Next project: a small indoor robot on omni wheels for building-services firms and university labs. It drives to a spot in a room, parks, and raises a small sensor on a mast to measure lamps or look for leaks round air conditioners. Today somebody carries a tripod about. Labs also want to bolt on their own M3 kit without drilling. We expect 30 a year, and parts plus assembly should stay under €2,800 each.

With no sensor fitted, the mast top goes from 412 mm folded to 2,013 mm up, the heights in our offer, within 25 s. The sensor weighs 0.2 kg, screws onto a 1/4-20 stud and has its own cell and radio. The robot should turn on the spot inside a 460 mm circle, weigh under 10.5 kg, do 0.5 m/s in any direction, climb a 10 degree ramp with the mast down and run 4 h on 12 V. Keep the navigation kit our software knows: the 70 mm lidar (four M2.5 feet, pairs 40 and 56 apart, rows 70 apart), the 165 mm wide depth camera on a 1/4-20 screw, and the 85 x 56 computer (M2.5 holes on 58 x 49).

People will be around it. With the mast up, 1.5 N sideways at the sensor mustn't tip it, and it must not be able to drive itself over, whatever the software does. Folded, it should take a 20 N knock on the mast top, a 100 N hand on the edge of the body's top and a 200 N slap on the stop button. I also want two tether points, one for 95 N straight up and one for 100 N. We have the usual small robotics workshop, with printers, lathe, mill and an electronics bench, and local suppliers for moulding, castings, sheet metal, extrusions, springs, plating and circuit boards.

**Design reasoning**

## What decides the machine: tipping

Angles count from the camera's direction. A 2 m mast on a base that turns inside 460 mm makes stability the scarce thing. I estimate 9.5 kg, with the centre of mass 152 mm up when folded and 208 mm when raised, and 64 mm inside the weakest tipping edge, at 300°.

- Holding moment: 9.5 × 9.81 × 0.064 = 6.0 N m.
- 1.5 N at the raised seat: 1.5 × 2.007 = 3.0 N m.
- 10° ramp: 9.5 × 9.81 × sin 10° = 16 N of pull.

The wheel motors therefore hang under the bottom deck. The folded robot still fails the knock and the hand, so it needs a fourth wheel: 9.5 × 9.81 × (0.116 − 0.018) = 9.1 N m, against 20 × 0.412 = 8.2 and 100 × (0.195 − 0.116) = 7.9. Reel and lift motor stand in its way, so the bottom deck must be laid out anew and these sums repeated. The model that follows has neither this nor what else is still asked for below: stronger gearmotors and wheels, less weight elsewhere, a lower current limit for braking and a sensor for the mast's tip. All of them hold up its release.

## Options weighed

| Choice | Taken | Alternative | Why it loses |
|---|---|---|---|
| Base | three omni wheels | four | Moves the edge from 82 to 116 mm from the mast, but adds about 1 kg, all the mass margin, plus a wheel and gearmotor to pay for. It also needs springing to keep every wheel down, with firm stops so that a knock can't tilt it far. The knock and the hand overrule this |
| Mast | nested tubes pushed by one cupped steel tape | bare tape | Guided every 263 mm it should buckle at about 30 N. Free-standing: 30 × (263 / 3,202)² = 0.2 N, against a 2 N sensor |
| | | tubes raised by cords | The gap between tubes is 0.6 mm, with no room for pulleys |
| Moving stages | seven | six | At most 1,569 mm of the 1,601 mm needed |
| Housings | printed nylon | moulded | A tool for each of nine shapes, spread over 30 a year, works against the €2,800 |

## Getting 1,601 mm out of a 412 mm package

Eight tubes run from 29 to 15 mm diameter with 0.4 mm walls. The largest is fixed. Every tube but the smallest has an 8 mm bush in its mouth, and each moving tube has a 52 mm stop ring at its foot, so a raised stage keeps 60 mm of overlap. The lower two moving stages give 151 and 150 mm; the other five give 262 down to 258 mm.

Bending is mild. In the 25 mm tube at full height, 1.5 N × 1,574 mm over a section modulus of 187 mm³ is 13 MPa. Play matters more, so two bronze leaves per ring take it up and brake each stage with about 2.5 N. A bonded key stops each stage turning. A small electromagnet holds the 25 mm tube down until the thinner ones are out.

## Pushing with a tape

The tape leaves a spring reel, passes under a 40 mm rubber-tyred roller and rises through a sprung nip into the mast. Slots in the ring floors guide it.

- Nip: 28 N × 19 / 13 = 41 N.
- Push: the clutch slips at 0.4 N m, so 0.4 / 0.0198, less about 2 N from the reel spring, is 18 N. Lifting should take 7 to 11 N.
- The worm motor gives 0.75 N m and holds without power.
- Speed: 40 rpm × 2π × 19.8 mm = 83 mm/s, or 19 s for the stroke.

One milled plate carries roller, nip and motor, so they come in line before they go under the deck. The lowest point is 22 mm above the floor.

## Wheels and drive

The bought 127 mm omni wheels turn at 90 rpm: 0.6 m/s. In the weakest direction the pull is 1.5 × 1.1 N m / 0.0635 m = 26 N, against 16 N for the ramp. A turned hub sits on the gearmotor's 8 mm shaft. The gearbox bearings, rated 150 N, carry at most about 35 N with the robot standing. That load acts up to 42 mm beyond the gearbox's face, so the rating must be confirmed for that lever. Running on the gearbox's own bearings saves a third bearing and its housing, which helps the price.

## Wheels locked while the mast is out

Two wheels pull 2 × cos 30° × 1.1 / 0.0635 = 30 N, or 3.2 m/s². Raised, a wheel lifts at 9.81 × 64 / 208 = 3.0 m/s². Software limits aren't enough, so logic gates brake all three wheels unless two sensors agree that the mast is down. One looks for a black home mark on the yellow tape. Alone, it would read as folded when dirt blinds it. The other therefore watches a black stripe, as long as the stroke, whose only gap lies at home, and it must see yellow there. With the mast out, dirt on either sensor, a worn mark, a worn stripe or a broken lead leaves the wheels braked. The length encoder stops the lift at the top, with the clutch behind it. The lift stays live, so the mast can come down.

## Decks, power and leads

Sawn posts join three flat 390 mm decks. The 100 mm lower bay clears the reel, and the 80 mm upper bay takes the 64 mm high battery. Curved slots and groups of 3.2 mm holes take customers' kit.

The 12 V, 150 Wh pack allows 37 W on average over 4 h. A 5.1 V converter feeds the computer, which feeds lidar and camera by USB. The stop button opens two relays in series ahead of all motor bridges. Board sockets differ by job. The lift's has seven ways, one of them empty, against the wheels' six: swapped with a wheel's plug, it would leave that wheel unbraked with the mast out. The three wheels share one kind, so their plugs and sockets are numbered. Most leads pass the decks through grommets, two cross the middle deck in its wheel notches, and none climbs the mast.

## Pieces and how they are made

| Pieces | Material | Process and what it asks |
|---|---|---|
| Decks, tray | 5052-H32, 3 and 2 mm | laser; flat, no bends |
| Posts, rail | 6063-T6 slotted profile | saw and tap |
| Tether eyes | stainless 304 | laser, one bent |
| Motor brackets, motor plate, idler arm | 6061-T6 | milled |
| Hubs, feed core; idler | 6061-T6; stainless 303 | turned |
| Feed tyre | NBR | moulded on its core |
| Mast tubes | 6063-T6 | sawn drawn tube, hard anodised |
| Bushes, buttons, tip plug | brass | turned |
| Stop rings | acetal; smallest brass, as the tape's shoulders push on it | turned |
| Keys; drag leaves | 301; phosphor bronze | laser-cut strip |
| Keeper | DC01 | laser |
| Nip spring | spring steel | coiled |
| Guides, reel case and cover, cap, collar, mast foot and socket, charge box | PA12 | powder printed, no tools |
| Controller | FR4 | board line |

Bought: wheels, gearmotors, clutch, tape cartridge, bearings, encoder, sensors, magnet, navigation kit, converter, battery, buttons and fasteners.

## Building it, and getting it apart

Bushes and keys are bonded to single tubes first. The mast then nests dry from the tip outward; loose buttons pin the rings, and each outer tube shuts them in. Computer, mast, feeder, wheel drives and reel go on the bottom deck. The tape is threaded up the folded mast and screwed to the tip. The other electronics follow, then the two upper decks are lowered over the mast. A wheel, hub and motor come off with a hexagon key.

## Check against the brief

| Target | Verdict |
|---|---|
| 412 to 2,013 mm | met: 395 + 17, plus 1,601 |
| Up in 25 s | met: 19 s at rated speed |
| 0.2 kg on 1/4-20 | stud met; 11 N lift against the 18 N clutch to be tested |
| 460 mm circle | met: 417 mm over the tether tab |
| 10.5 kg | missed once the fourth wheel is in: 9.5 kg estimated plus about 1, before any heavier gearmotors and wheels. Weight must come off elsewhere, the upper decks first; to be weighed |
| 0.5 m/s | met: 0.6 |
| 10° ramp | motors suffice; roller grip to be tested |
| 4 h on 12 V | to be tested, at 37 W average |
| 1.5 N, mast up | met on estimated masses: 3.0 against 6.0 N m. 3 N overturns it, and on four wheels 4.5 N still does, so people must keep clear. They won't always, so this stays open: the buyer must be asked what push it has to stand, and outriggers may be needed for it |
| Can't drive itself over, mast up | not met until a third sensor, which sees the mast's tip itself, joins the gates; then to be tested, also with each sensor unplugged and covered, and with the tape unscrewed from the raised tip: the gates brake the wheels whatever the software does. With the mast out, a blinded home sensor reads as folded, but the other still sees black and brakes; blinded itself, it sees black too. A blinded home sensor and a worn-off stripe together would free the wheels, and only software watches for that. So would a tape torn off the tip: it winds home while the drag leaves may hold the mast up, and nothing watches for that |
| 20 N knock, folded | missed: holds straight ahead, but rocks from about 14 N towards 300° |
| 100 N on the top's edge | missed: tips from about 53 N at 300° until the fourth wheel is in. Over a wheel it doesn't tip, but that gearbox then carries about 142 N of its rated 150 |
| 200 N on the stop button | doesn't tip (3.4 N m, or 7.5 on the head's rim, against 8.6), but missed at one gearbox: 0.78 × 200 + 33 = 189 N against its 150 N rating. The gearmotor's output must take 0.86 × 200 + 33 = 205 N, for a blow on the rim, at the 42 mm lever; it may weigh more, and the deck leaves it only 84 − 63.5 = 20.5 mm above its axis, too little for a 42 mm gearbox. That blow also exceeds the wheel's 20 kg rating, 196 N, so a stronger wheel is needed |
| Tethers, 95 and 100 N | strength met by calculation: about 110 and 130 MPa in bending beside the screw holes; 304 yields near 205. Pulled straight down, the 100 N eye would tip the robot from about 90 N; on four wheels, from 107 N or more |
| Navigation kit, M3 kit | met: lidar holes 40 and 56 apart in rows 70 apart, computer holes on 58 × 49, a 6.8 mm hole for the camera's 1/4-20 screw; 3.2 mm holes and 4 mm slots for M3 |
| €2,800 | not costed: parts and assembly must be priced for 30 a year before release; flat decks, printed housings and no extra wheel bearings serve it; the fourth drive and stronger gearmotors and wheels won't |

Two more points are open. With the mast down, the motors' peak of 1.7 N m would lift a wheel (4.9 against 4.1 m/s²). Resistors therefore set the bridges' current limit to 1.4 A, which holds each wheel to its rated 1.1 N m: 3.2 against 4.1 m/s², and on four wheels 5.2 against 6.3. Safe stopping is still missed: gear friction adds to the braking, so the limit must be lower there, also when the gates brake. How much lower has to be worked out from the friction measured on the gearmotors finally chosen. The mast also hides 16° of the lidar's view behind it when folded, and 18° when raised. Somebody standing there may go unseen when the robot backs up: the buyer must say whether the software can turn it first, or a rear sensor must be added.

design.py (build123d, millimetres) builds the pieces and their assembly, and ends with product, the parts list, where each made piece names the folder of its shop programs. Its other words: bodies: what moves as one, the first standing still; joins: how the copies of a body hold; joints: a tree, each at 0 in the pose drawn; stops: copies that meet at the end of a range; couples: gears, screws, belts and cables; rolls: how it runs on the floor; springs: their two ends; cables: drawn only; order: each copy with the way it comes from, and how far; show: about six seconds of the product at work; along: threaded on before the wire is fixed; carries: the load of its use; yearly: how many are made in a year; spec: the ratings, loads, sizes and flows of such a product; drives: what moves each axis; tools: tool points with their payload. Part 1 of 3:

FILE: design.py
"""Inspection robot: three decks on three omni wheels, with a keyed telescopic mast that a steel tape pushes from 412 to 2013 mm."""

from math import asin, atan2, cos, degrees, hypot, pi, radians, sin, sqrt

from build123d import *


# ---------------------------------------------------------------- sizes
M25_CLEAR, M3_CLEAR, M4_CLEAR, M5_CLEAR = 2.9, 3.4, 4.5, 5.5

# Frame. Heights are those of the decks' upper faces.
DECK_R, DECK_T = 195, 3
LOWER_GAP, UPPER_GAP = 100, 80
BOTTOM_Z = 87
MIDDLE_Z = BOTTOM_Z + LOWER_GAP + DECK_T
TOP_Z = MIDDLE_Z + UPPER_GAP + DECK_T
WHEEL_ANGLES, POST_ANGLES = (0, 120, 240), (60, 180, 300)
LOWER_POST_R, UPPER_POST_R = 185, 150
NOTCH_X, NOTCH_CORNER, BOTTOM_NOTCH_W, MIDDLE_NOTCH_W = 146.5, 5, 144, 94
ARC_SLOT_R, ARC_SLOT_ANGLE, ARC_SLOT_W = 169, 26, 4
GROUP_R, GROUP_ANGLE, GROUP_PITCH, SPARE_D = 171, 28, (18, 16), 3.2  # spare holes for sensors, each side of each post
GROUP_ANGLES = [a + side * GROUP_ANGLE for a in POST_ANGLES for side in (-1, 1)]
WINDOW_AT, WINDOW = (-101, 0), (82, 88)
TOP_SPARES = [(-37, -32), (5, -32), (32, -32), (72, -28), (72, -40), (86, -20), (88, -33), (100, -28), (153, -63), (160, -52), (178, -28), (178, 28), (-173, 62), (-173, -62)]
TOP_PORTS = [((-7, -150), 12), ((145, -91), 6)]
MIDDLE_SPARES = [(-48, -108), (-27, -108), (-19, -129), (-8, -131), (32, -147), (93, -119), (131, -70), (118, -15), (118, 15), (97, 16), (133, 3)]
TOP_WAY, MIDDLE_WAY, MOTOR_WAYS, WAY_D = (92, 0), (78, -12), [(32, 52), (-63, 0), (44, -25)], 20  # cable ways that the plugs pass through
CLIP_BORE, CLIP_PAD = 3.5, 0.8
CLIPS = {"charge": (50, 130, BOTTOM_Z, 0), "12 V": (-122, 12, BOTTOM_Z, -90), "5 V": (-20, 86, BOTTOM_Z, 0), "live": (0, 46, MIDDLE_Z, 0), "return": (0, 32, MIDDLE_Z, 0)}
HOLDER_R, HOLDER_ANGLE, HOLDER_W, HOLDER_BAND = 157, 291, 19, 9  # holds the white lead's coil
WRAP_ENDS, WRAP_R, WRAP_T, WRAP_TURNS = ((-99, -88, 199), (-105, -116, 195)), 2.5, 0.8, 7  # spiral wrap where the stop button's lead crosses the deck's edge
PROFILE, SLOT_OPEN, SLOT_LIP, SLOT_WIDE, SLOT_DEEP, PROFILE_CORE, PROFILE_TAP = 20, 6.2, 1.8, 11, 6.1, 4.2, 14  # 20 x 20 profile, slot 6
RAIL_Y, RAIL_LENGTH, RAIL_SCREW_Y = -165, 55, (-152, -116)
RAIL_BEVEL = 45  # its inner end slopes under the tape
RAIL_Z = BOTTOM_Z + PROFILE / 2
EYE_T, EYE_BEND_R, EYE_W, EYE_REACH, EYE_HOLE = 2, 2, 16, 13, 9
TAB_ANGLE, TAB_LENGTH, TAB_W, TAB_T, TAB_HOLE = 180 + GROUP_ANGLE, 30, 15, 3, 7

# Wheels. X sizes are distances from the mast along each axle.
WHEEL_R, ROLLERS, ROLLER_R, ROLLER_L = 63.5, 12, 9, 19
PIN_R, PIN_D, PIN_L = WHEEL_R - ROLLER_R, 3, 26
SLEEVE_D, SLEEVE_BORE, SLEEVE_L = 6, 3.1, 19.6
STAGGER = -360 / ROLLERS / 4  # each row lies this far to one side of the screws
INNER_ROW_X, OUTER_ROW_X, CHEEK_T, SPOKE_T, SIDE_T = 163.5, 182.5, 3, 4.5, 1.5
ROW_PITCH = OUTER_ROW_X - INNER_ROW_X
LUG_R, ROLLER_GAP_R, ROLLER_GAP_W, PIN_PLAY = 6.5, 44.9, 20.2, 0.1
SIDE_FLATS, WHEEL_BORE, BOLT_R, BOLTS = 88, 33, 22.5, 6
KIDNEY_R, KIDNEY_W, KIDNEY_ANGLE = 33, 8, 22
REGISTER_DEEP, CENTRE_HOLE = 6, 10
WHEEL_PHASES = (43, 40, 37)
WHEEL_SPACER = 4
MOTOR_X, MOTOR_D, MOTOR_PILOT, MOTOR_PCD, MOTOR_SHAFT, MOTOR_SHAFT_L = 141, 36, 22, 28, 8, 20  # 36 mm planetary gearbox face
GEARBOX_L, MOTOR_L, MOTOR_CAP_L, MOTOR_TURNS = 34, 45, 12, (0, 0, 180)  # the third is turned over, so that its lead is clear of the tape
BRACKET_L, BRACKET_W, BRACKET_WALL, BRACKET_CORNER, BRACKET_ROOM, BRACKET_SLOT = 29, 48, 5, 4, 37, 12
BRACKET_TOP, BRACKET_BOTTOM = BOTTOM_Z - DECK_T - WHEEL_R, -20
BRACKET_SCREWS = [(x, y) for x in (-23, -5) for y in (-19, 19)]  # from the motor's face; the pair next to the wheel lies flush
SUNK_HEAD, SUNK_D, BRACKET_TAP = 8.96, 9.2, 8  # ISO 10642 M4, its countersink and its thread
HUB_X = 144  # its inner end; the hub's own sizes count from here
HUB_NOSE_D, HUB_FLANGE_D, HUB_REGISTER_D = 18, 54, 32.8
HUB_FACE = INNER_ROW_X - CHEEK_T - SIDE_T - HUB_X
HUB_FLANGE_T, HUB_REGISTER_L, HUB_BORE_L = 9, 10, 18
HUB_SET_Z, HUB_SET_ANGLES, HUB_SET_R, HUB_SET_L = HUB_FACE - HUB_FLANGE_T / 2, (210, 330), 15, 10  # the first set screw bears on the shaft's flat

# Mast. Tube 0 is fixed and tube 1 stays under the collar; tube 2 is the one in view, and the others lie inside it
TUBE_D, TUBE_WALL, SEEN = (29, 27, 25, 23, 21, 19, 17, 15), 0.4, 2
STAGES = len(TUBE_D) - 1
SLIDE_PLAY, RING_PLAY, BOND_PLAY, RING_FIT = 0.1, 0.1, 0.1, 0.04  # bushes and rings are turned to suit the measured tubes
BUSH_L, BUSH_FLANGE, RING_L, RING_FLOOR, RING_CHAMFER = 8, 1, 52, 1, 0.2  # a raised stage keeps 60 of overlap
MAST_FOOT_Z, FIXED_TOP_Z, STAGE_TOP_Z, TIP_TOP_Z = 70, 282, 395, 406
TUBE_FROM = [MAST_FOOT_Z + 0.5] + [MAST_FOOT_Z + k * RING_FLOOR for k in range(1, STAGES + 1)]  # stowed, the rings stand floor on floor
TUBE_TO = [FIXED_TOP_Z] * SEEN + [STAGE_TOP_Z] * (STAGES - SEEN) + [TIP_TOP_Z]
TRAVEL = [TUBE_TO[k] - BUSH_L - RING_L - TUBE_FROM[k + 1] for k in range(STAGES)]
STROKE = sum(TRAVEL)
KEY_W, KEY_T, KEY_SHORT, KEY_LONG, KEY_ANGLE, KEYWAY_W, KEYWAY_DEEP = 3, 0.3, 157, 266, 90, 3.1, 0.55  # on the back of each stage
LEAF_L, LEAF_W, LEAF_T, LEAF_RISE, LEAF_BEND_R, LEAF_FREE = 20, 4, 0.25, 0.34, 2, 7  # the outer tube flattens each by 0.7 to 0.8, with 2.5 N
LEAF_Z, LEAF_WINDOW = (12, 40), (LEAF_L + 0.6, LEAF_W + 0.3)
BUTTON_Z, BUTTON_HEAD, BUTTON_SHANK, BUTTON_PLAY = RING_L / 2, (3, 0.4), (2, 0.35), 0.04  # the holes' diameters, and the lengths in them
CAP_D, CAP_H, CAP_Z, CAP_SKIRT, CAP_ROOF = 31, 17, 395, 1.5, 1.2
CAP_SCREW_Z, CAP_SCREW_ANGLE, CAP_SCREW_L, CAP_SEAT, INSERT_D = 404, -100, 6, 13, 4
PLUG_D, PLUG_L, PLUG_HEAD, PLUG_RAMP = TUBE_D[-1] - 2 * TUBE_WALL - BOND_PLAY, 18, 2, 4
STUD_L, STUD_RELIEF = 4.5, (4.7, 1.5)  # ISO 1222 tripod screw, 1/4-20, under the cap
TONGUE_SCREW_Z, TONGUE_WINDOW = 400, 6.5
COLLAR_D, COLLAR_H, COLLAR_Z, KEEPER_T, KEEPER_NOSE = 31, 12, 300, 1, 13
CLAMP_ANGLE, CLAMP_R, CLAMP_W, CLAMP_SLIT = 125, 18.5, 11, 2  # the collar's ears, behind the tube
MAGNET_D, MAGNET_H, MAGNET_R, MAGNET_ANGLE = 18, 15, 24, -77
MAGNET_Z = COLLAR_Z - KEEPER_T - MAGNET_H
FOOT_D, FOOT_H, EAR_R, EAR_W, EAR_T = 35, 10, 23, 11, 5
SOCKET_D, SOCKET_H = 34, 25

# Tape drive: the feeder hangs under the bottom deck
TAPE_W, TAPE_T, TAPE_SLOT, SLOT_LEAD_IN = 16, 0.12, 3.2, 0.4  # the slots leave room for the blade's cup, 2.5 deep
TONGUE_W, TONGUE_END, TAPE_WAY_Y, TAPE_WAY = 10, 3.5, -87, (20, 16)
SHOULDER_Z = TUBE_FROM[-1] - RING_FLOOR  # the blade's shoulders push here
FEED_R, FEED_Z, FEED_W, FEED_CORE_D, FEED_CORE_W, FEED_CORE_HOLE, NIP = 20, 46, 14, 34, 15, 12, 0.25  # the sprung idler sinks the tape into the tyre by NIP
FEED_Y = -FEED_R - TAPE_T / 2 + NIP
CLUTCH_D, CLUTCH_X, CLUTCH_PCD, CLUTCH_HUB_D, CLUTCH_HUB_X, CLUTCH_SET_X = 30, (-4, 8), 22, 14, 14.5, 11.5
IDLER_R, IDLER_W, IDLER_GROOVE, IDLER_BOSS_D, IDLER_FLOAT, IDLER_PIN = 8, 14, (4, 0.5), 5.5, 0.3, (4, 35)
IDLER_Y = IDLER_R + TAPE_T / 2
FEEDER_BEARING, BEARING_FLANGE, FEEDER_SEAT = (4, 9, 4), (10.3, 1), 8.99  # F684 in an N7 seat
ARM_W, ARM_CHEEK, ARM_Y, ARM_Z, ARM_FORK_Y, ARM_CORNER, ARM_THROAT = 26.5, 3, (1, 15, 47.5), (29, 54, 64), 17, 3, 6
PIVOT_AT, PIVOT_D, PIVOT_L, PIVOT_THREAD, PIVOT_WASHER = (22, 59), 6, 30, 9.5, (6.4, 12, 1.6)  # ISO 7379 shoulder screw
SPRING_Y, SPRING_SEAT_Z, SPRING_D, SPRING_WIRE, SPRING_COILS, SPRING_FREE, PEG_L = 41, 62, 10, 1.2, 10, 31, 20  # 28 N on the arm's tail, 41 N in the nip
SPRING_L = BOTTOM_Z - DECK_T - SPRING_SEAT_Z
PLATE_X, PLATE_T, PLATE_Y, PLATE_Z, PLATE_TAP, PLATE_SHAFT_HOLE = 15, 6, (-50, 30), (29, BOTTOM_Z - DECK_T), 8, 8
PLATE_SCREW_Y, SHOE_SCREW_Y, GUIDE_SCREWS = (-44, -14, 14), (-34, -18), [(-23, 73), (23, 73)]
WORM_SHAFT, WORM_SHAFT_L, WORM_BOX = 6, 18.5, (46, 32, 21.5)
WORM_HOLES = [(y, z) for y in (-9, 24) for z in (-9, 9)]  # from its shaft, toward its motor
ENCODER_D, ENCODER_H, ENCODER_EAR = 20, 11, 13
GUIDE_T, GUIDE_EAR_T, GUIDE_LIP, GUIDE_W = 3, 4, 8, 19.6
SHOE_R, SHOE_T, SHOE_END, SHOE_FLARE = 21.5, 2.5, 342, (12, 4)
REEL_Y, REEL_Z, CASE_R, CASE_X, CASE_ROOM_R, CASE_BACK = -116, 141, 34, (-14, 11), 25.5, 47
INSIDE, CASE_SCREW_Y, COVER_D, COVER_T = PROFILE / 2, (-150, -128), 55, 3
COIL_R, SPOOL_R, SPOOL_W, ARBOR_D, ARBOR_KEY = 22, 24.5, 19, 8, 6
TAPE_SLOPE = degrees(atan2(REEL_Z - FEED_Z, FEED_Y - REEL_Y) - asin((COIL_R + FEED_Y) / hypot(REEL_Z - FEED_Z, FEED_Y - REEL_Y)))  # under the coil and under the roller: it is bent one way only
SNOUT_L, SNOUT_Y, TUNNEL_Y = 50, (-4, 13), (-0.4, 5)  # the tunnel takes the blade's cup and the coil's shrinking by 1.5
SENSOR_AT, SENSOR_D, SENSOR_L, SENSOR_GAP = ((37, -3), (45, 3)), 4, 35, 5.5

# Top deck fittings
STOP_AT, STOP_HOLE, STOP_HEAD_D, STOP_TRAVEL = (-99, -77), 22.3, 40, 4  # 22 mm panel hole
POWER_AT, POWER_HOLE = (-100, 70), 19.2  # 19 mm panel hole
LIDAR_X, LIDAR_D, LIDAR_SPACER, LIDAR_LEG, LIDAR_PLATE, LIDAR_HEAD_H = 88, 70, 18, 22, 6, 25
LIDAR_FEET = [(-42, -20), (-42, 20), (28, -28), (28, 28)]
LIDAR_PULLEY, LIDAR_BELT, LIDAR_BELT_Z, LIDAR_GROOVES = -46, 1.6, 2, (5, 32)
CAMERA_X, CAMERA_Z, CAMERA_W, CAMERA_H, CAMERA_DEEP = 156, 303, 165, 27, 44
CAMERA_EYES, CAMERA_EYE_D = (-39, 10, 36), 15
TRIPOD_D, TRIPOD_PITCH, TRIPOD_DEEP, TRIPOD_SCREW_L, TRIPOD_CLEAR = 6.35, 1.27, 8, 9.5, 6.8  # 1/4-20 UNC in the camera's foot

# Battery and electronics
BATTERY_X, BATTERY_Y, BATTERY_W, BATTERY_H, BATTERY_CORNER = (-84, 125), -69, 70, 64, 12
OUTLET_Y, INLET_Y, XT60, XT60_GRIP, BARREL, BARREL_GRIP = 21, 7, (7.5, 6.5, 14), (9, 8, 16), (5.5, 9.5), (9, 20)  # XT60 outlet and 5.5 x 2.1 inlet in its rear end
STRAP_X, STRAP_W, STRAP_T, STRAP_SLOT = (-45, 55), 20, 1, 3
STRAP_HALF = BATTERY_W / 2 - 7
COMPUTER_AT, COMPUTER, COMPUTER_SPACER, COMPUTER_T = (21, -101), (85, 56), 6, 1.4
COMPUTER_HOLES = [(x, y) for x in (3.5, 61.5) for y in (3.5, 52.5)]  # 58 x 49
USB_Y, USB_Z, USB_X, POWER_PORT_X = (29, 47), (5.4, 13.9), 87.5, 11.2
TRAY_X, TRAY_Y, TRAY_T, TRAY_SPACER = (48, 158), (-45, 70), 2, 45
TRAY_POSTS = [(x, y) for x in (68, 130) for y in (-36, 56)]
TRAY_Z = BOTTOM_Z + TRAY_SPACER
BOARD_AT, BOARD, BOARD_T, BOARD_SPACER, BOARD_HOLE = (100, 13), (96, 106), 1.6, 8, 3.2
BOARD_HOLES = [(-44, -49), (-44, 0), (-44, 49), (44, -49), (44, 49)]
BOARD_Z = TRAY_Z + TRAY_T + BOARD_SPACER
MODULE_AT, MODULE = (21.5, 7), (51, 21, 1)
XH, VH, SOCKET_TALL, PLUG_TALL = 2.5, 3.96, 7, 8  # JST pitches
SOCKET_KINDS = {"Motor": (6, XH), "Lift": (7, XH), "Limit": (5, XH), "Sensor": (4, XH), "Stop": (3, XH), "Pair": (2, XH), "Converter": (3, VH), "Supply": (2, VH)}
BOARD_SOCKETS = {"wheel 3": ("Motor", -43, -34.5, 90), "wheel 2": ("Motor", -43, -14.5, 90), "lift": ("Lift", -43, 14.5, 90), "wheel 1": ("Motor", -43, 34.5, 90),
                 "limits": ("Limit", -4, 48, 0), "length": ("Sensor", -22, 48, 0), "stop": ("Stop", -12, -48, 0), "magnet": ("Pair", 12, 48, 0),
                 "converter": ("Converter", 40, -22, 90), "battery": ("Supply", 30, -47, 0)}
USB_A, USB_MICRO, USB_C = (9, 12, 4.5), (4, 6.9, 1.8), (6.2, 8.3, 2.4)  # USB A, micro B and C plugs: deep, wide, high
USB_GRIP, MICRO_GRIP, BOOT, PLUG_TIGHT = (20, 15.5, 8), (16, 11, 7), 9, 0.02
CONVERTER_AT, CONVERTER, CONVERTER_EAR = (-122, -50), (32, 46, 16), 22
BOX_R, BOX_ANGLE, BOX, BOX_SCREW, BOX_FLOOR, CHARGE_Z = 177, 46, (28, 30, 26), (9, 8), 4, 12

SCREW_HEADS = {2.5: (4.5, 2), 3: (5.5, 2.5), 4: (7, 3), 5: (8.5, 4), TRIPOD_D: (9.5, 4.8)}  # ISO 4762 and ASME B18.3: head and key
LOCK_NUTS = {3: (5.5, 2.4, 4), 4: (7, 3.2, 5), 5: (8, 4.7, 6.2)}  # ISO 10511: flats, hexagon and height
UP = (Align.CENTER, Align.CENTER, Align.MIN)
DOWN = (Align.CENTER, Align.CENTER, Align.MAX)


def polar(r, angle):
    return (r * cos(radians(angle)), r * sin(radians(angle)))


def turned(point, angle):
    (c, s), (x, y) = polar(1, angle), point
    return (x * c - y * s, x * s + y * c)


def shifted(points, by):
    return [(x + by[0], y + by[1]) for x, y in points]


def half_section(points):
    """The (radius, height) outline of a round piece about Z."""
    with BuildSketch(Plane.XZ) as section:
        Polygon(*points, align=None)
    return section.sketch


def arc_slots(radius, angle, width, middles):
    with BuildSketch() as slots:
        for middle in middles:
            SlotArc(Edge.make_circle(radius, start_angle=middle - angle / 2, end_angle=middle + angle / 2), width)
    return slots.sketch


# ---------------------------------------------------------------- frame
def deck_blank(notch=0):
    """What the three decks share: rim, curved slots, spare holes and post holes. The lower two also have wheel notches."""
    with BuildSketch() as blank:
        Circle(DECK_R)
        add(arc_slots(ARC_SLOT_R, ARC_SLOT_ANGLE, ARC_SLOT_W, POST_ANGLES), mode=Mode.SUBTRACT)
        with Locations(*[Rot(0, 0, a) * Pos(GROUP_R, 0) for a in GROUP_ANGLES]), GridLocations(*GROUP_PITCH, 2, 2):
            Circle(SPARE_D / 2, mode=Mode.SUBTRACT)
        with Locations(*[polar(LOWER_POST_R, a) for a in POST_ANGLES]):
            Circle(M5_CLEAR / 2, mode=Mode.SUBTRACT)
        if notch:
            with PolarLocations(NOTCH_X, len(WHEEL_ANGLES)):
                RectangleRounded(DECK_R, notch, NOTCH_CORNER, align=(Align.MIN, Align.CENTER), mode=Mode.SUBTRACT)
            fillet([v for v in blank.vertices() if abs(hypot(v.X, v.Y) - DECK_R) < 0.01], 1.5)
    return blank.sketch


BRACKET_BOLTS, SUNK_BOLTS = ([turned((MOTOR_X + x, y), a) for a in WHEEL_ANGLES for x, y in pair] for pair in (BRACKET_SCREWS[:2], BRACKET_SCREWS[2:]))
COMPUTER_BOLTS = shifted(COMPUTER_HOLES, COMPUTER_AT)
CONVERTER_BOLTS = shifted([(-CONVERTER_EAR, 0), (CONVERTER_EAR, 0)], CONVERTER_AT)
BOX_HOLES = [(side * BOX_SCREW[0], BOX_SCREW[1]) for side in (-1, 1)]
BOX_BOLTS = [turned((BOX_R + x, y), BOX_ANGLE) for x, y in BOX_HOLES]
BOARD_BOLTS = shifted(BOARD_HOLES, BOARD_AT)
LIDAR_BOLTS = shifted(LIDAR_FEET, (LIDAR_X, 0))
FOOT_BOLTS, SOCKET_BOLTS = [(-EAR_R, 0), (EAR_R, 0)], [(0, -EAR_R), (0, EAR_R)]
PLATE_BOLTS, SHOE_BOLTS = ([(PLATE_X + PLATE_T / 2, y) for y in ys] for ys in (PLATE_SCREW_Y, SHOE_SCREW_Y))
UPPER_POSTS = [polar(UPPER_POST_R, a) for a in POST_ANGLES]
LOWER_POSTS = [polar(LOWER_POST_R, a) for a in POST_ANGLES]


def make_bottom_deck():
    with BuildPart() as deck:
        extrude(deck_blank(BOTTOM_NOTCH_W), DECK_T)
        with Locations(*[polar(GROUP_R, a) for a in GROUP_ANGLES], *[(0, y) for y in RAIL_SCREW_Y]):
            Hole(M5_CLEAR / 2)
        with Locations(*BRACKET_BOLTS, *SOCKET_BOLTS):
            Hole(M4_CLEAR / 2)
        with Locations(*on(SUNK_BOLTS, DECK_T)):
            CounterSinkHole(M4_CLEAR / 2, SUNK_D / 2, counter_sink_angle=90)
        with Locations(*TRAY_POSTS, *CONVERTER_BOLTS, *BOX_BOLTS, *PLATE_BOLTS, (0, SPRING_Y)):
            Hole(M3_CLEAR / 2)
        with Locations(*COMPUTER_BOLTS):
            Hole(3 / 2)
        with Locations(*MOTOR_WAYS):
            Hole(WAY_D / 2)
        Hole(SOCKET_D / 2 + 0.15)
        with BuildSketch(), Locations((0, TAPE_WAY_Y)):
            RectangleRounded(*TAPE_WAY, 2)
        extrude(amount=DECK_T, mode=Mode.SUBTRACT)
    return deck.part


def make_middle_deck():
    with BuildPart() as deck:
        extrude(deck_blank(MIDDLE_NOTCH_W), DECK_T)
        Hole(TUBE_D[0] / 2 + 1.5)
        with Locations(*UPPER_POSTS):
            Hole(M5_CLEAR / 2)
        with Locations(*MIDDLE_SPARES):
            Hole(SPARE_D / 2)
        with Locations(MIDDLE_WAY):
            Hole(WAY_D / 2)
        with BuildSketch():  # strap slots
            with Locations(*[(x, BATTERY_Y + side * (STRAP_HALF + STRAP_SLOT / 2)) for x in STRAP_X for side in (-1, 1)]):
                SlotCenterToCenter(STRAP_W, STRAP_SLOT)
        extrude(amount=DECK_T, mode=Mode.SUBTRACT)
    return deck.part


def make_top_deck():
    with BuildPart() as deck:
        extrude(deck_blank(), DECK_T)
        with BuildSketch(), Locations(WINDOW_AT):
            RectangleRounded(*WINDOW, 2)
        extrude(amount=DECK_T, mode=Mode.SUBTRACT)
        for at, d in [((0, 0), TUBE_D[0] + 2), (STOP_AT, STOP_HOLE), (POWER_AT, POWER_HOLE), (TOP_WAY, WAY_D), ((CAMERA_X, 0), TRIPOD_CLEAR), *TOP_PORTS]:
            with Locations(at):
                Hole(d / 2)
        with Locations(*UPPER_POSTS):
            Hole(M5_CLEAR / 2)
        with Locations(*FOOT_BOLTS):
            Hole(M4_CLEAR / 2)
        with Locations(*TOP_SPARES):
            Hole(SPARE_D / 2)
        with Locations(*LIDAR_BOLTS):
            Hole(3 / 2)
    return deck.part


def profile_outline():
    """The corners of the slotted 20 x 20 section."""
    half, lip, floor = PROFILE / 2, PROFILE / 2 - SLOT_LIP, PROFILE / 2 - SLOT_DEEP
    flank = [(floor, floor - 1.1), (SLOT_WIDE / 2 + 1.1, SLOT_WIDE / 2), (lip, SLOT_WIDE / 2), (lip, SLOT_OPEN / 2), (half, SLOT_OPEN / 2), (half, half - 0.8)]
    side = [(x, -y) for x, y in reversed(flank)] + flank
    return [turned(p, a) for a in (0, 90, 180, 270) for p in side]


def profile(length, tapped_ends):
    with BuildPart() as bar:
        with BuildSketch():
            Polygon(*profile_outline(), align=None)
            Circle(PROFILE_CORE / 2, mode=Mode.SUBTRACT)
        extrude(amount=length)
        with Locations(*[(0, 0, z) for z in (0, length - PROFILE_TAP)[:tapped_ends]]):
            Cylinder(5 / 2, PROFILE_TAP, align=UP, mode=Mode.SUBTRACT)
    return bar.part


def make_lower_post():
    return profile(LOWER_GAP, 2)


def make_upper_post():
    return profile(UPPER_GAP, 2)


def make_rail():
    with BuildPart() as rail:
        add(profile(RAIL_LENGTH + PROFILE, 1))
        split(bisect_by=Plane(Pos(0, 0, RAIL_LENGTH) * Rot(RAIL_BEVEL, 0, 0)), keep=Keep.BOTTOM)
    return rail.part


def make_eye_bracket():
    """A tether eye on the rail's end. Its upright leg lies against y = 0, its eye on z = 0."""
    bend = EYE_BEND_R + EYE_T
    with BuildPart() as eye:
        with BuildSketch(Plane.YZ):
            with Locations((-bend, bend)):
                Circle(bend)
                Circle(EYE_BEND_R, mode=Mode.SUBTRACT)
                Rectangle(bend, bend, align=(Align.MIN, Align.MAX), mode=Mode.INTERSECT)
        extrude(amount=EYE_W / 2, both=True)
        with BuildSketch(Plane.XZ):
            with Locations((0, PROFILE / 2)):
                Circle(EYE_W / 2)
                Rectangle(EYE_W, PROFILE / 2 - bend, align=(Align.CENTER, Align.MAX))
                Circle(M5_CLEAR / 2, mode=Mode.SUBTRACT)
        extrude(amount=EYE_T)
        with BuildSketch():
            with Locations((0, -EYE_REACH)):
                Circle(EYE_W / 2)
                Rectangle(EYE_W, EYE_REACH - bend, align=(Align.CENTER, Align.MIN))
                Circle(EYE_HOLE / 2, mode=Mode.SUBTRACT)
        extrude(amount=EYE_T)
    return eye.part


def make_eye_tab():
    with BuildPart() as tab:
        with BuildSketch(), Locations((TAB_LENGTH / 2, 0)):
            SlotCenterToCenter(TAB_LENGTH, TAB_W)
        extrude(amount=TAB_T)
        Hole(M5_CLEAR / 2)
        with Locations((TAB_LENGTH, 0)):
            Hole(TAB_HOLE / 2)
    return tab.part


# ---------------------------------------------------------------- wheel drive; Z is the axle
MOTOR_BOLTS = [polar(MOTOR_PCD / 2, a) for a in (45, 135, 225, 315)]
WHEEL_BOLTS = [polar(BOLT_R, k * 360 / BOLTS) for k in range(BOLTS)]
KIDNEY_ANGLES = [(k + 0.5) * 360 / BOLTS for k in range(BOLTS)]


def make_motor_bracket():
    """A saddle over the gearbox, whose face lies on z = 0. It is open below, so that the motor comes out with the bracket in place."""
    pilot = MOTOR_PILOT / 2 + 0.05
    with BuildPart() as bracket:
        with BuildSketch(Plane.XY.offset(-BRACKET_L)) as outline:
            with Locations((0, BRACKET_TOP)):
                Rectangle(BRACKET_W, BRACKET_TOP - BRACKET_BOTTOM, align=(Align.CENTER, Align.MAX))
            fillet(outline.vertices().group_by(Axis.Y)[0], BRACKET_CORNER)
        extrude(amount=BRACKET_L + BRACKET_WALL)
        with BuildSketch():
            Circle(BRACKET_ROOM / 2)
            Rectangle(BRACKET_ROOM, -BRACKET_BOTTOM, align=(Align.CENTER, Align.MAX))
        extrude(amount=-BRACKET_L, mode=Mode.SUBTRACT)
        revolve(half_section([(0, 0), (pilot + 0.3, 0), (pilot, 0.3), (pilot, BRACKET_WALL), (0, BRACKET_WALL)]), Axis.Z, mode=Mode.SUBTRACT)
        Box(BRACKET_SLOT, -BRACKET_BOTTOM, BRACKET_WALL, align=(Align.CENTER, Align.MAX, Align.MIN), mode=Mode.SUBTRACT)
        with Locations(*MOTOR_BOLTS):
            Cylinder(M3_CLEAR / 2, BRACKET_WALL, align=UP, mode=Mode.SUBTRACT)
        with Locations(*[Pos(y, BRACKET_TOP, x) * Rot(-90, 0, 0) for x, y in BRACKET_SCREWS]):
            add(tapped_hole(4, BRACKET_TAP), mode=Mode.SUBTRACT)
    return bracket.part


PITCH = {2.5: 0.45, 3: 0.5, 4: 0.7, 5: 0.8}


def tap_drill_depth(d, depth):
    return depth + 3 * PITCH[d]


def tapped_hole(d, depth):
    """A blind thread from z = 0 down, with its drill's run-out and point."""
    core, floor = (d - PITCH[d]) / 2, -tap_drill_depth(d, depth)
    with BuildPart() as hole:
        revolve(half_section([(0, 0), (d / 2, 0), (d / 2, -depth), (core, -depth), (core, floor), (0, floor - 0.6 * core)]), Axis.Z)
    return hole.part


def hub_outline():
    """From the motor's end to the wheel's: nose, flange and register."""
    nose, flange, register = (d / 2 for d in (HUB_NOSE_D, HUB_FLANGE_D, HUB_REGISTER_D))
    back, end = HUB_FACE - HUB_FLANGE_T, HUB_FACE + HUB_REGISTER_L
    return [(nose - 0.5, 0), (nose, 0.5), (nose, back), (flange - 0.5, back), (flange, back + 0.5), (flange, HUB_FACE - 0.5), (flange - 0.5, HUB_FACE), (register, HUB_FACE), (register, end - 0.8), (register - 0.8, end)]


def shaft_bore(d, depth):
    """A reamed blind bore from z = 0 up, with its lead-in and the drill's point."""
    return [(0, depth + 0.6 + 0.3 * (d - 0.2)), (d / 2 - 0.1, depth + 0.6), (d / 2 - 0.1, depth), (d / 2, depth), (d / 2, 0.4), (d / 2 + 0.4, 0)]


HUB_SET_PLACES = [Rot(0, 0, a) * Pos(0, 0, HUB_SET_Z) * Rot(0, 90, 0) for a in HUB_SET_ANGLES]


def make_hub():
    """It runs on the gearbox's own two bearings. A key reaches its set screws through the flange's rim, behind the wheel."""
    outline, core, way = hub_outline(), 4 / 2, M4_CLEAR / 2
    set_hole = [(0, 0), (core, 0), (core, HUB_SET_R), (way, HUB_SET_R + 0.15), (way, HUB_FLANGE_D), (0, HUB_FLANGE_D)]
    with BuildPart() as set_screw_way:
        revolve(half_section(set_hole), Axis.Z)
    with BuildPart() as hub:
        revolve(half_section([*shaft_bore(MOTOR_SHAFT, HUB_BORE_L), *outline, (0, outline[-1][1])]), Axis.Z)
        with Locations(*[(x, y, HUB_FACE) for x, y in WHEEL_BOLTS]):
            Cylinder(4 / 2, HUB_FLANGE_T, align=DOWN, mode=Mode.SUBTRACT)
        with Locations(*HUB_SET_PLACES):
            add(set_screw_way.part, mode=Mode.SUBTRACT)
    return hub.part


# ---------------------------------------------------------------- bought: the omni wheel
def carrier(turn, thick):
    """A disc on z = 0 with a rounded lug between each two rollers, and half of each pin's seat."""
    with BuildPart() as disc:
        with BuildSketch(Plane.XZ):
            with Locations((PIN_R, 0)):
                Circle(LUG_R)
            Rectangle(WHEEL_R, LUG_R, align=Align.MIN, mode=Mode.INTERSECT)
            Rectangle(PIN_R, thick, align=Align.MIN)
        revolve(axis=Axis.Z)
        with PolarLocations(ROLLER_GAP_R, ROLLERS, turn):
            Box(WHEEL_R, ROLLER_GAP_W, LUG_R + 1, align=(Align.MIN, Align.CENTER, Align.MIN), mode=Mode.SUBTRACT)
        with Locations(*pin_places(turn)):
            Cylinder((PIN_D + PIN_PLAY) / 2, PIN_L + 2 * PIN_PLAY, mode=Mode.SUBTRACT)
    return disc.part


def wheel_openings(bore):
    with BuildSketch() as openings:
        Circle(bore / 2)
        add(arc_slots(KIDNEY_R, KIDNEY_ANGLE, KIDNEY_W, KIDNEY_ANGLES))
        with Locations(*WHEEL_BOLTS):
            Circle(4.3 / 2)
    return openings.sketch


def pin_places(turn, z=0):
    """Where the rollers of one row lie; Z of each place runs along its pin."""
    return [Rot(0, 0, turn + k * 360 / ROLLERS) * Pos(PIN_R, 0, z) * Rot(90, 0, 0) for k in range(ROLLERS)]


def make_wheel_cheek():
    """Closes the pins' seats of one row; the pins lie in z = 0."""
    with BuildPart() as cheek:
        add(carrier(STAGGER, CHEEK_T))
        extrude(wheel_openings(WHEEL_BORE), CHEEK_T, mode=Mode.SUBTRACT)
    return cheek.part


def make_wheel_centre():
    """Lies between the two rows, with the other half of every pin's seat."""
    half = ROW_PITCH / 2
    with BuildPart() as centre:
        Cylinder(ROLLER_GAP_R - 0.3, ROW_PITCH)
        with Locations(Pos(0, 0, -half), Rot(180, 0, 0) * Pos(0, 0, -half)):
            add(carrier(-STAGGER, SPOKE_T))
            Cylinder(WHEEL_BORE / 2, REGISTER_DEEP, align=UP, mode=Mode.SUBTRACT)
        extrude(wheel_openings(CENTRE_HOLE), half, both=True, mode=Mode.SUBTRACT)
    return centre.part


def make_side_plate():
    with BuildPart() as plate:
        with BuildSketch() as outline:
            RegularPolygon(SIDE_FLATS / 2, ROLLERS, major_radius=False, rotation=STAGGER + 180 / ROLLERS)
            fillet(outline.vertices(), 4)
            add(wheel_openings(WHEEL_BORE), mode=Mode.SUBTRACT)
        extrude(amount=SIDE_T)
    return plate.part


def make_roller_sleeve():
    with BuildPart() as sleeve:
        Cylinder(SLEEVE_D / 2, SLEEVE_L)
        Hole(SLEEVE_BORE / 2)
    return sleeve.part


def make_roller():
    """A rubber barrel whose crown follows the wheel's circle."""
    half = ROLLER_L / 2
    end = sqrt(WHEEL_R**2 - half**2) - PIN_R
    with BuildPart() as roller:
        with BuildSketch(Plane.XZ) as section:
            with BuildLine():
                Polyline((end, half), (SLEEVE_D / 2, half), (SLEEVE_D / 2, -half), (end, -half))
                ThreePointArc((end, -half), (ROLLER_R, 0), (end, half))
            make_face()
            fillet(section.vertices().group_by(Axis.X)[-1], 0.8)
        revolve(axis=Axis.Z)
    return roller.part


# ---------------------------------------------------------------- mast
def make_tube(k):
    with BuildPart() as tube:
        with BuildSketch():
            Circle(TUBE_D[k] / 2)
            Circle(TUBE_D[k] / 2 - TUBE_WALL, mode=Mode.SUBTRACT)
        extrude(amount=TUBE_TO[k] - TUBE_FROM[k])
        if k > 0:
            with Locations(Pos(0, 0, BUTTON_Z) * Rot(0, 90, 0)):
                Cylinder(BUTTON_SHANK[0] / 2, 2 * TUBE_D[k], mode=Mode.SUBTRACT)
        if k == STAGES:
            with Locations(Pos(0, 0, TONGUE_SCREW_Z - TUBE_FROM[k]) * Rot(-90, 0, 0)):
                Cylinder(TONGUE_WINDOW / 2, TUBE_D[k], align=UP, mode=Mode.SUBTRACT)
    return tube.part


def bush_sizes(k):
    """Bore, spigot and flange of the guide bush in the mouth of tube k. The flange passes through the next larger bush."""
    return TUBE_D[k + 1] + SLIDE_PLAY, TUBE_D[k] - 2 * TUBE_WALL - BOND_PLAY, TUBE_D[k] - 0.1


def ring_sizes(k):
    """Bore, outside and slot of the stop ring on the lower end of tube k. The last slot passes only the tongue."""
    return TUBE_D[k] + RING_FIT, TUBE_D[k - 1] - 2 * TUBE_WALL - RING_PLAY, ((TAPE_W if k < STAGES else TONGUE_W) + 0.6, TAPE_SLOT)


def bush_outline(k):
    _, spigot, flange = (d / 2 for d in bush_sizes(k))
    return [(spigot - 0.1, -BUSH_L), (spigot, 0.4 - BUSH_L), (spigot, 0), (flange, 0), (flange, BUSH_FLANGE)]


def ring_outline(k):
    outside = ring_sizes(k)[1] / 2
    return [(outside - RING_CHAMFER, -RING_FLOOR), (outside, RING_CHAMFER - RING_FLOOR), (outside, RING_L)]


def make_bush(k):
    """Its keyway, toward +X, keeps the next stage from turning."""
    bore = bush_sizes(k)[0] / 2
    with BuildPart() as bush:
        revolve(half_section([(bore, -BUSH_L), *bush_outline(k), (bore, BUSH_FLANGE)]), Axis.Z)
        Box(bore + KEYWAY_DEEP, KEYWAY_W, 2 * BUSH_L, align=(Align.MIN, Align.CENTER, Align.CENTER), mode=Mode.SUBTRACT)
    return bush.part


def make_ring(k):
    """A long cup that slides in the outer tube. Its rim meets the bush at full stroke, its floor guides the tape, and two windows take the drag leaves."""
    bore, outside, slot = ring_sizes(k)
    with BuildPart() as stop:
        revolve(half_section([(0, -RING_FLOOR), *ring_outline(k), (bore / 2, RING_L), (bore / 2, 0), (0, 0)]), Axis.Z)
        with BuildSketch():
            SlotOverall(*slot)
        extrude(amount=-RING_FLOOR, mode=Mode.SUBTRACT)
        chamfer(stop.faces().sort_by(Axis.Z)[0].inner_wires()[0].edges(), SLOT_LEAD_IN)
        with BuildSketch(Plane.XZ), Locations(*[(0, z) for z in LEAF_Z]):
            SlotOverall(*LEAF_WINDOW, rotation=90)
        extrude(amount=-outside, mode=Mode.SUBTRACT)
        with Locations(Pos(0, 0, BUTTON_Z) * Rot(0, 90, 0)):
            Cylinder(BUTTON_HEAD[0] / 2, 2 * outside, mode=Mode.SUBTRACT)
    return stop.part


def button_outline():
    (head, high), (shank, long) = BUTTON_HEAD, BUTTON_SHANK
    return [(r - BUTTON_PLAY / 2, z) for r, z in ((shank / 2, -long), (shank / 2, 0), (head / 2, 0), (head / 2, high))]


def make_ring_button():
    """Pins a stop ring to its tube, and the outer tube keeps it in. With that tube drawn off, the stage comes apart by hand."""
    outline = button_outline()
    with BuildPart() as button:
        revolve(half_section([(0, outline[0][1]), *outline, (0, outline[-1][1])]), Axis.Z)
    return button.part


def make_key(length):
    """A strip that is bonded along a stage; its upper end, toward +X, finds the keyway."""
    with BuildPart() as key:
        with BuildSketch() as outline:
            Rectangle(length, KEY_W, align=(Align.MIN, Align.CENTER))
            chamfer(outline.vertices().group_by(Axis.X)[-1], 0.8)
        extrude(amount=KEY_T)
    return key.part


def make_drag_leaf():
    """Stands on its tube and presses the outer tube's bore with its crown. Two hold the ring against the far wall, and brake the stage with 2.5 N."""
    half = LEAF_L / 2
    with BuildPart() as leaf:
        with BuildSketch(Plane.XZ) as side:
            Polygon((-half, 0), (0, LEAF_RISE), (half, 0), (half, LEAF_T), (0, LEAF_RISE + LEAF_T), (-half, LEAF_T), align=None)
            for k, radius in enumerate((LEAF_BEND_R, LEAF_BEND_R + LEAF_T)):
                fillet(side.vertices().filter_by(lambda v: abs(v.X) < 0.01).sort_by(Axis.Y)[-k], radius)
        extrude(amount=LEAF_W / 2, both=True)
        with BuildSketch():
            SlotOverall(LEAF_L, LEAF_W)
        extrude(amount=1, mode=Mode.INTERSECT)
    return leaf.part


def plug_outline():
    """From the lower end: body, seat for the sensor, relief and stud."""
    r, stud, relief, top = PLUG_D / 2, TRIPOD_D / 2, STUD_RELIEF[0] / 2, PLUG_L + STUD_L
    return [(r - 0.4, 0), (r, 0.4), (r, PLUG_L), (relief, PLUG_L), (relief, PLUG_L + STUD_RELIEF[1]), (stud, PLUG_L + STUD_RELIEF[1]), (stud, top - 0.6), (stud - 0.6, top)]


PLUG_Z = TIP_TOP_Z - PLUG_L
PLUG_FLAT = -TAPE_T / 2


def make_tip_plug():
    """The sensor screws onto its stud. Under that it is half round, with a ramp that leads the tape's tongue onto its flat."""
    outline, head = plug_outline(), PLUG_L - PLUG_HEAD
    with BuildPart() as plug:
        revolve(half_section([(0, 0), *outline, (0, outline[-1][1])]), Axis.Z)
        with BuildSketch(Plane.YZ):
            Polygon((PLUG_FLAT - PLUG_RAMP, 0), (PLUG_D, 0), (PLUG_D, head), (PLUG_FLAT, head), (PLUG_FLAT, PLUG_RAMP), align=None)
        extrude(amount=PLUG_D, both=True, mode=Mode.SUBTRACT)
        with Locations(Pos(0, 0, TONGUE_SCREW_Z - PLUG_Z) * Rot(90, 0, 0)):
            Cylinder(3 / 2, PLUG_D, align=UP, mode=Mode.SUBTRACT)
    return plug.part


def make_cap():
    """Covers the stud and the tubes' mouths while no sensor is fitted; its side screw bears on the smallest tube."""
    skirt, socket, stud, deep, roof = TUBE_D[SEEN] / 2 + 0.4, TUBE_D[-1] / 2 + 0.15, TRIPOD_D / 2 + 0.4, TIP_TOP_Z - CAP_Z, CAP_H - CAP_ROOF
    with BuildPart() as cap:
        Cylinder(CAP_D / 2, CAP_H, align=UP)
        chamfer(cap.edges().filter_by(GeomType.CIRCLE), 0.6)
        revolve(half_section([(0, 0), (skirt + 0.5, 0), (skirt, 0.5), (skirt, CAP_SKIRT), (socket + 0.4, CAP_SKIRT), (socket, CAP_SKIRT + 0.4), (socket, deep), (stud, deep), (stud, roof), (0, roof)]), Axis.Z, mode=Mode.SUBTRACT)
        with Locations(Pos(CAP_D / 2, 0, CAP_SCREW_Z - CAP_Z) * Rot(0, 90, 0)):
            CounterBoreHole(INSERT_D / 2, 3, CAP_D / 2 - CAP_SEAT, CAP_D / 2 - socket + 1)
    return cap.part


def make_collar():
    """A slit clamp. It is set with the keeper lying on the magnet, and comes off to free the top deck."""
    with BuildPart() as collar:
        Cylinder(COLLAR_D / 2, COLLAR_H, align=UP)
        Hole(TUBE_D[SEEN] / 2 + 0.1)
        chamfer(collar.edges().filter_by(GeomType.CIRCLE), 0.5)
        with BuildSketch(Plane.XZ), Locations((CLAMP_R, COLLAR_H / 2)):
            RectangleRounded(9, COLLAR_H - 2, 2)
            Circle(M3_CLEAR / 2, mode=Mode.SUBTRACT)
        extrude(amount=CLAMP_W / 2, both=True)
        Box(COLLAR_D, CLAMP_SLIT, COLLAR_H, align=(Align.MIN, Align.CENTER, Align.MIN), mode=Mode.SUBTRACT)
    return collar.part


def make_keeper():
    """A steel half ring under the collar. Its nose covers the magnet's centre pole, and its neck the outer one."""
    with BuildPart() as keeper:
        with BuildSketch() as outline:
            Circle(COLLAR_D / 2)
            with Locations((MAGNET_R / 2, 0)):
                SlotCenterToCenter(MAGNET_R, KEEPER_NOSE)
            fillet(outline.vertices().filter_by(lambda v: 1 < v.X < COLLAR_D / 2), 3)
            Circle(TUBE_D[SEEN] / 2 + 0.2, mode=Mode.SUBTRACT)
            Rectangle(COLLAR_D, 2 * COLLAR_D, align=(Align.MAX, Align.CENTER), mode=Mode.SUBTRACT)
        extrude(amount=KEEPER_T)
    return keeper.part


MAGNET_AT = polar(MAGNET_R, MAGNET_ANGLE)
FOOT_PAD, FOOT_PAD_WALL = MAGNET_Z - TOP_Z, 6


def make_mast_foot():
    """Steadies the fixed tube on the top deck and carries the magnet."""
    with BuildPart() as foot:
        Cylinder(FOOT_D / 2, FOOT_H, align=UP)
        chamfer(foot.edges().sort_by(Axis.Z)[-1], 1)
        with BuildSketch():
            SlotCenterToCenter(2 * EAR_R, EAR_W)
        extrude(amount=EAR_T)
        with Locations(MAGNET_AT):
            Cylinder(MAGNET_D / 2 + 1, FOOT_PAD, align=UP)
            Hole(M3_CLEAR / 2)
            Cylinder(3.25, FOOT_PAD - FOOT_PAD_WALL, align=UP, mode=Mode.SUBTRACT)
        Hole(TUBE_D[0] / 2 + 0.15)
        with Locations(*FOOT_BOLTS):
            Hole(M4_CLEAR / 2)
    return foot.part


def make_mast_socket():
    """Bonded round the fixed tube. Its spigot centres it in the bottom deck, whose upper face is z = 0."""
    bore, r, low = (TUBE_D[0] + 2 * BOND_PLAY) / 2, SOCKET_D / 2, 0.2 - DECK_T
    with BuildPart() as socket:
        revolve(half_section([(0, low), (r - 0.5, low), (r, low + 0.5), (r, SOCKET_H), (0, SOCKET_H)]), Axis.Z)
        with BuildSketch():
            SlotCenterToCenter(2 * EAR_R + 1, EAR_W, rotation=90)
        extrude(amount=EAR_T)
        Hole(bore)
        chamfer(socket.faces().sort_by(Axis.Z)[-1].inner_wires()[0].edges(), 0.6)
        with Locations(*SOCKET_BOLTS):
            Hole(M4_CLEAR / 2)
    return socket.part


# ---------------------------------------------------------------- tape drive; flat pieces are drawn in the robot's (y, z), and Z runs across the tape
PLATE_WORM_HOLES = [(FEED_Y - y, FEED_Z + z) for y, z in WORM_HOLES]
IDLER_AT = (IDLER_Y, FEED_Z)
ENCODER_BOLTS = shifted([(0, -ENCODER_EAR), (0, ENCODER_EAR)], IDLER_AT)
CLUTCH_BOLTS = [polar(CLUTCH_PCD / 2, a) for a in (90, 210, 330)]


def make_motor_plate():
    """Carries the whole feeder, so that nothing has to be lined up; its inner face is z = 0."""
    with BuildPart() as plate:
        with BuildSketch(), Locations((PLATE_Y[0], PLATE_Z[0])):
            RectangleRounded(PLATE_Y[1] - PLATE_Y[0], PLATE_Z[1] - PLATE_Z[0], 2, align=Align.MIN)
        extrude(amount=PLATE_T)
        for holes, d in (([(FEED_Y, FEED_Z)], PLATE_SHAFT_HOLE), (PLATE_WORM_HOLES, M3_CLEAR), (GUIDE_SCREWS, 3), ([PIVOT_AT], 5)):
            with Locations(*holes):
                Hole(d / 2)
        for ys, edge, turn in ((PLATE_SCREW_Y, PLATE_Z[1], -90), (SHOE_SCREW_Y, PLATE_Z[0], 90)):
            with Locations(*[Pos(y, edge, PLATE_T / 2) * Rot(turn, 0, 0) for y in ys]):
                add(tapped_hole(3, PLATE_TAP), mode=Mode.SUBTRACT)
    return plate.part


def feed_core_bore():
    """From the open end: the seat on the clutch's drum, with its lead-in."""
    seat, side = CLUTCH_D / 2 + 0.03, FEED_CORE_W / 2
    return [(seat + 0.4, side), (seat, side - 0.4), (seat, CLUTCH_X[0])]


def make_feed_core():
    """A cup on the slip clutch's drum; z = 0 is the tape's middle."""
    r, hole, side = FEED_CORE_D / 2, FEED_CORE_HOLE / 2, FEED_CORE_W / 2
    with BuildPart() as core:
        revolve(half_section([(hole, -side), (r, -side), (r, side), *feed_core_bore(), (hole, CLUTCH_X[0])]), Axis.Z)
        with Locations(*CLUTCH_BOLTS):
            Hole(M3_CLEAR / 2)
    return core.part


def make_feed_tyre():
    with BuildPart() as tyre:
        Cylinder(FEED_R, FEED_W)
        fillet(tyre.edges().filter_by(GeomType.CIRCLE), 0.8)
        Hole(FEED_CORE_D / 2)
    return tyre.part


IDLER_BORE = IDLER_PIN[0] + 0.02


def idler_outline():
    """One half, from the boss that faces a bearing's inner ring to the barrel."""
    boss, side, end = IDLER_BOSS_D / 2, IDLER_W / 2, ARM_W / 2 - ARM_CHEEK - IDLER_FLOAT / 2
    return [(boss, -end), (boss, -side), (IDLER_R - 0.3, -side), (IDLER_R, 0.3 - side)]

def make_idler():
    """Its groove takes the set screw. The marks are on the blade's other face, which the tyre rolls on."""
    outline, (wide, deep) = idler_outline(), IDLER_GROOVE
    half = [(IDLER_BORE / 2, outline[0][1]), *outline, (IDLER_R, -wide / 2), (IDLER_R - deep, -wide / 2)]
    with BuildPart() as idler:
        revolve(half_section([*half, *[(r, -z) for r, z in reversed(half)]]), Axis.Z)
        with Locations(Rot(90, 0, 0)):
            Cylinder(3 / 2, IDLER_R, align=UP, mode=Mode.SUBTRACT)
    return idler.part


def arm_outline():
    (front, back, tail), (foot, under, top) = ARM_Y, ARM_Z
    with BuildSketch() as outline:
        Polygon((front, foot), (back, foot), (back, under), (tail, under), (tail, top), (front, top), align=None)
        corners = outline.vertices().sort_by_distance((back, under, 0))
        fillet(corners[1:], ARM_CORNER)
        fillet(outline.vertices().sort_by_distance((back, under, 0))[0], ARM_THROAT)
    return outline.sketch


SPRING_POCKET = SPRING_D + 0.6


def make_idler_arm():
    """A forked lever. Its two bearing seats are bored in line; the spring on its tail shuts the nip, and a finger under the tail opens it."""
    half, seat = ARM_W / 2, FEEDER_SEAT / 2
    with BuildPart() as seats:
        revolve(half_section([(0, -half), (seat + 0.3, -half), (seat, 0.3 - half), (seat, half - 0.3), (seat + 0.3, half), (0, half)]), Axis.Z)
    with BuildPart() as arm:
        extrude(arm_outline(), half, both=True)
        Box(2 * ARM_FORK_Y, 2 * ARM_Z[-1], ARM_W - 2 * ARM_CHEEK, mode=Mode.SUBTRACT)
        with Locations(IDLER_AT):
            add(seats.part, mode=Mode.SUBTRACT)
        with Locations(PIVOT_AT):
            Hole(PIVOT_D / 2)
        with Locations(*ENCODER_BOLTS):
            Cylinder(2.5 / 2, half, align=DOWN, mode=Mode.SUBTRACT)
        with Locations(Pos(SPRING_Y, SPRING_SEAT_Z) * Rot(-90, 0, 0)):
            Cylinder(SPRING_POCKET / 2, SPRING_L, align=UP, mode=Mode.SUBTRACT)
    return arm.part


def make_nip_spring():
    return ring(SPRING_D - 2 * SPRING_WIRE, SPRING_D, SPRING_L)


def make_tape_guide():
    """Leads the tape out of the nip and carries the stowed mast. It is drawn upright, with its upper face on z = 0."""
    reach, slot, low = GUIDE_SCREWS[1][0] + 5, TAPE_SLOT / 2, -GUIDE_T - GUIDE_LIP
    with BuildPart() as guide:
        with BuildSketch():
            RectangleRounded(2 * PLATE_X, 2 * PLATE_X + 2, 3)
        extrude(amount=-GUIDE_T)
        with BuildSketch(Plane.YZ.offset(PLATE_X)):  # ears
            with Locations((0, -GUIDE_T)):
                RectangleRounded(2 * reach, 11, 2, align=(Align.CENTER, Align.MIN))
            Rectangle(2 * PLATE_X - 4, 11, align=(Align.CENTER, Align.MIN), mode=Mode.SUBTRACT)
            with Locations(*shifted(GUIDE_SCREWS, (0, -MAST_FOOT_Z))):
                Circle(M3_CLEAR / 2, mode=Mode.SUBTRACT)
        extrude(amount=-GUIDE_EAR_T)
        with BuildSketch(Plane.YZ):  # lips that reach down between roller and idler
            Polygon((-7, -GUIDE_T), (-3.8, low), (3.8, low), (7, -GUIDE_T), align=None)
        extrude(amount=GUIDE_W / 2, both=True)
        with BuildSketch(Plane.YZ):  # the slot, with its flared mouth
            Polygon((-slot, 0), (-slot, low + 3), (-slot - 1, low), (slot + 1, low), (slot, low + 3), (slot, 0), align=None)
        extrude(amount=TAPE_W / 2 + 0.5, both=True, mode=Mode.SUBTRACT)
    return guide.part


SHOE_FOOT_T = 4


def make_guide_shoe():
    """Turns the tape's end round the roller and into the nip, and keeps a slack tape there. It is drawn about the roller's axis."""
    enters, outside, edge, wall = 270 - TAPE_SLOPE, SHOE_R + SHOE_T, PLATE_Z[0] - FEED_Z, TAPE_W / 2 + 1
    holes = [y - FEED_Y for y in SHOE_SCREW_Y]
    with BuildPart() as shoe:
        with BuildSketch():
            with BuildLine():
                CenterArc((0, 0), SHOE_R + SHOE_T / 2, enters, SHOE_END - enters)
            trace(line_width=SHOE_T)
            with Locations(Rot(0, 0, enters)):
                Polygon((SHOE_R, 0), (SHOE_R + SHOE_FLARE[1], -SHOE_FLARE[0]), (outside + SHOE_FLARE[1], -SHOE_FLARE[0]), (outside, 0), align=None)
        extrude(amount=GUIDE_W / 2, both=True)
        with BuildSketch(Plane.XY.offset(wall)):  # side wall
            Circle(outside)
            with Locations((0, edge)):
                Rectangle(2 * outside, outside, align=(Align.CENTER, Align.MAX), mode=Mode.INTERSECT)
        extrude(amount=3)
        with Locations((sum(holes) / 2, edge, wall)):  # foot under the plate's edge
            Box(holes[1] - holes[0] + 8, SHOE_FOOT_T, PLATE_X + PLATE_T + 1 - wall, align=(Align.CENTER, Align.MAX, Align.MIN))
        with Locations(*[Pos(y, edge, PLATE_X + PLATE_T / 2) * Rot(90, 0, 0) for y in holes]):
            Cylinder(M3_CLEAR / 2, SHOE_FOOT_T, align=UP, mode=Mode.SUBTRACT)
    return shoe.part


SNOUT = Rot(0, 0, -TAPE_SLOPE) * Pos(0, -COIL_R)  # on the reel: X runs along the tape where it leaves the coil, and Y toward its hollow side
SENSOR_PLACES = [SNOUT * Pos(along, SENSOR_GAP, across) * Rot(-90, 0, 0) for along, across in SENSOR_AT]
CASE_SCREWS = [(y - REEL_Y, RAIL_Z - REEL_Z) for y in CASE_SCREW_Y]


def make_reel_case():
    """Drawn about the reel's axis; it stands on the rail, with a back plate down the rail's far side."""
    near, far = CASE_X
    with BuildPart() as case:
        with BuildSketch(Plane.XY.offset(near)):
            Circle(CASE_R)
            with Locations((0, -CASE_R)):
                Rectangle(CASE_R * 0.75, CASE_R / 2, align=(Align.MAX, Align.MIN))
            with Locations(SNOUT * Pos(0, SNOUT_Y[0])):
                Rectangle(SNOUT_L, SNOUT_Y[1] - SNOUT_Y[0], align=Align.MIN)
        extrude(amount=far - near)
        chamfer(case.faces().sort_by(Axis.Z)[-1].edges(), 1.5)
        with BuildSketch(Plane.XY.offset(near)), Locations((-CASE_BACK, 2 - CASE_R - PROFILE)):
            RectangleRounded(CASE_BACK + CASE_R - 8, 2 * CASE_R, 3, align=Align.MIN)
        extrude(amount=-INSIDE - near)
        with Locations((0, 0, -INSIDE)):
            Cylinder(CASE_ROOM_R, far + INSIDE, align=UP, mode=Mode.SUBTRACT)
            Box(ARBOR_KEY + 0.2, ARBOR_D + 0.4, 1.5, align=DOWN, mode=Mode.SUBTRACT)
        with Locations(SNOUT * Pos(0, TUNNEL_Y[0])):
            Box(SNOUT_L + 1, TUNNEL_Y[1] - TUNNEL_Y[0], TAPE_W + 2, align=(Align.MIN, Align.MIN, Align.CENTER), mode=Mode.SUBTRACT)
        with Locations(*[place * Pos(0, 0, -SENSOR_GAP) for place in SENSOR_PLACES]):
            Cylinder(SENSOR_D / 2 + 0.1, SNOUT_Y[1] + 2, align=UP, mode=Mode.SUBTRACT)
        Hole(M3_CLEAR / 2)
        with Locations(*CASE_SCREWS):
            Hole(M5_CLEAR / 2)
    return case.part


def make_reel_cover():
    r, spigot = COVER_D / 2, CASE_ROOM_R - 0.2
    with BuildPart() as cover:
        revolve(half_section([(M3_CLEAR / 2, 0), (spigot - 2, 0), (spigot - 2, -1.5), (spigot - 0.4, -1.5), (spigot, -1.1), (spigot, 0), (r, 0), (r, COVER_T - 0.6), (r - 0.6, COVER_T),
                              (r - 3, COVER_T), (r - 4, COVER_T - 1), (M3_CLEAR / 2, COVER_T - 1)]), Axis.Z)
    return cover.part


# ---------------------------------------------------------------- electronics
def make_tray():
    with BuildPart() as tray:
        with BuildSketch(), Locations((TRAY_X[0], TRAY_Y[0])):
            RectangleRounded(TRAY_X[1] - TRAY_X[0], TRAY_Y[1] - TRAY_Y[0], 8, align=Align.MIN)
        extrude(amount=TRAY_T)
        with Locations(*TRAY_POSTS, *BOARD_BOLTS):
            Hole(M3_CLEAR / 2)
    return tray.part


def make_controller():
    with BuildPart() as board:
        with BuildSketch():
            Rectangle(*BOARD)
        extrude(amount=BOARD_T)
        with Locations(*BOARD_HOLES):
            Hole(BOARD_HOLE / 2)
        for kind, x, y, turn in (BOARD_SOCKETS["battery"], BOARD_SOCKETS["converter"]):
            with Locations(Pos(x, y) * Rot(0, 0, turn)), GridLocations(VH, 0, SOCKET_KINDS[kind][0], 1):
                Hole(1.7 / 2)
    return board.part


CHARGE_HOLE, BOX_WALL = 12.2, 2.5


def make_charge_box():
    """A hood for the charging socket, open at the back for its lead."""
    wide, long, high = BOX
    with BuildPart() as box:
        Box(*BOX, align=UP)
        chamfer(box.edges().group_by(Axis.Z)[-1].filter_by(Axis.Y), 4)
        with Locations((0, BOX_WALL - long / 2, 0)):
            Box(wide - 2 * BOX_WALL - 2, long / 2, high - 5, align=(Align.CENTER, Align.MIN, Align.MIN), mode=Mode.SUBTRACT)
        Box(7, long / 2, high - 5, align=(Align.CENTER, Align.MIN, Align.MIN), mode=Mode.SUBTRACT)
        with Locations(Pos(0, 0, CHARGE_Z) * Rot(90, 0, 0)):
            Cylinder(CHARGE_HOLE / 2, long, align=UP, mode=Mode.SUBTRACT)
        with Locations(*[(x, y, high) for x, y in BOX_HOLES]):
            CounterBoreHole(M3_CLEAR / 2, 3.2, high - BOX_FLOOR)
    return box.part


# ---------------------------------------------------------------- bought: fasteners and bearings
def cap_screw(d, length):
    head, key = SCREW_HEADS[d]
    with BuildPart() as screw:
        Cylinder(head / 2, d, align=UP)
        chamfer(screw.edges().sort_by(Axis.Z)[-1], d / 10)
        Cylinder(d / 2, length, align=DOWN)
        with BuildSketch(Plane.XY.offset(d)):
            RegularPolygon(key / 2, 6, major_radius=False)
        extrude(amount=-0.55 * d, mode=Mode.SUBTRACT)
    return screw.part
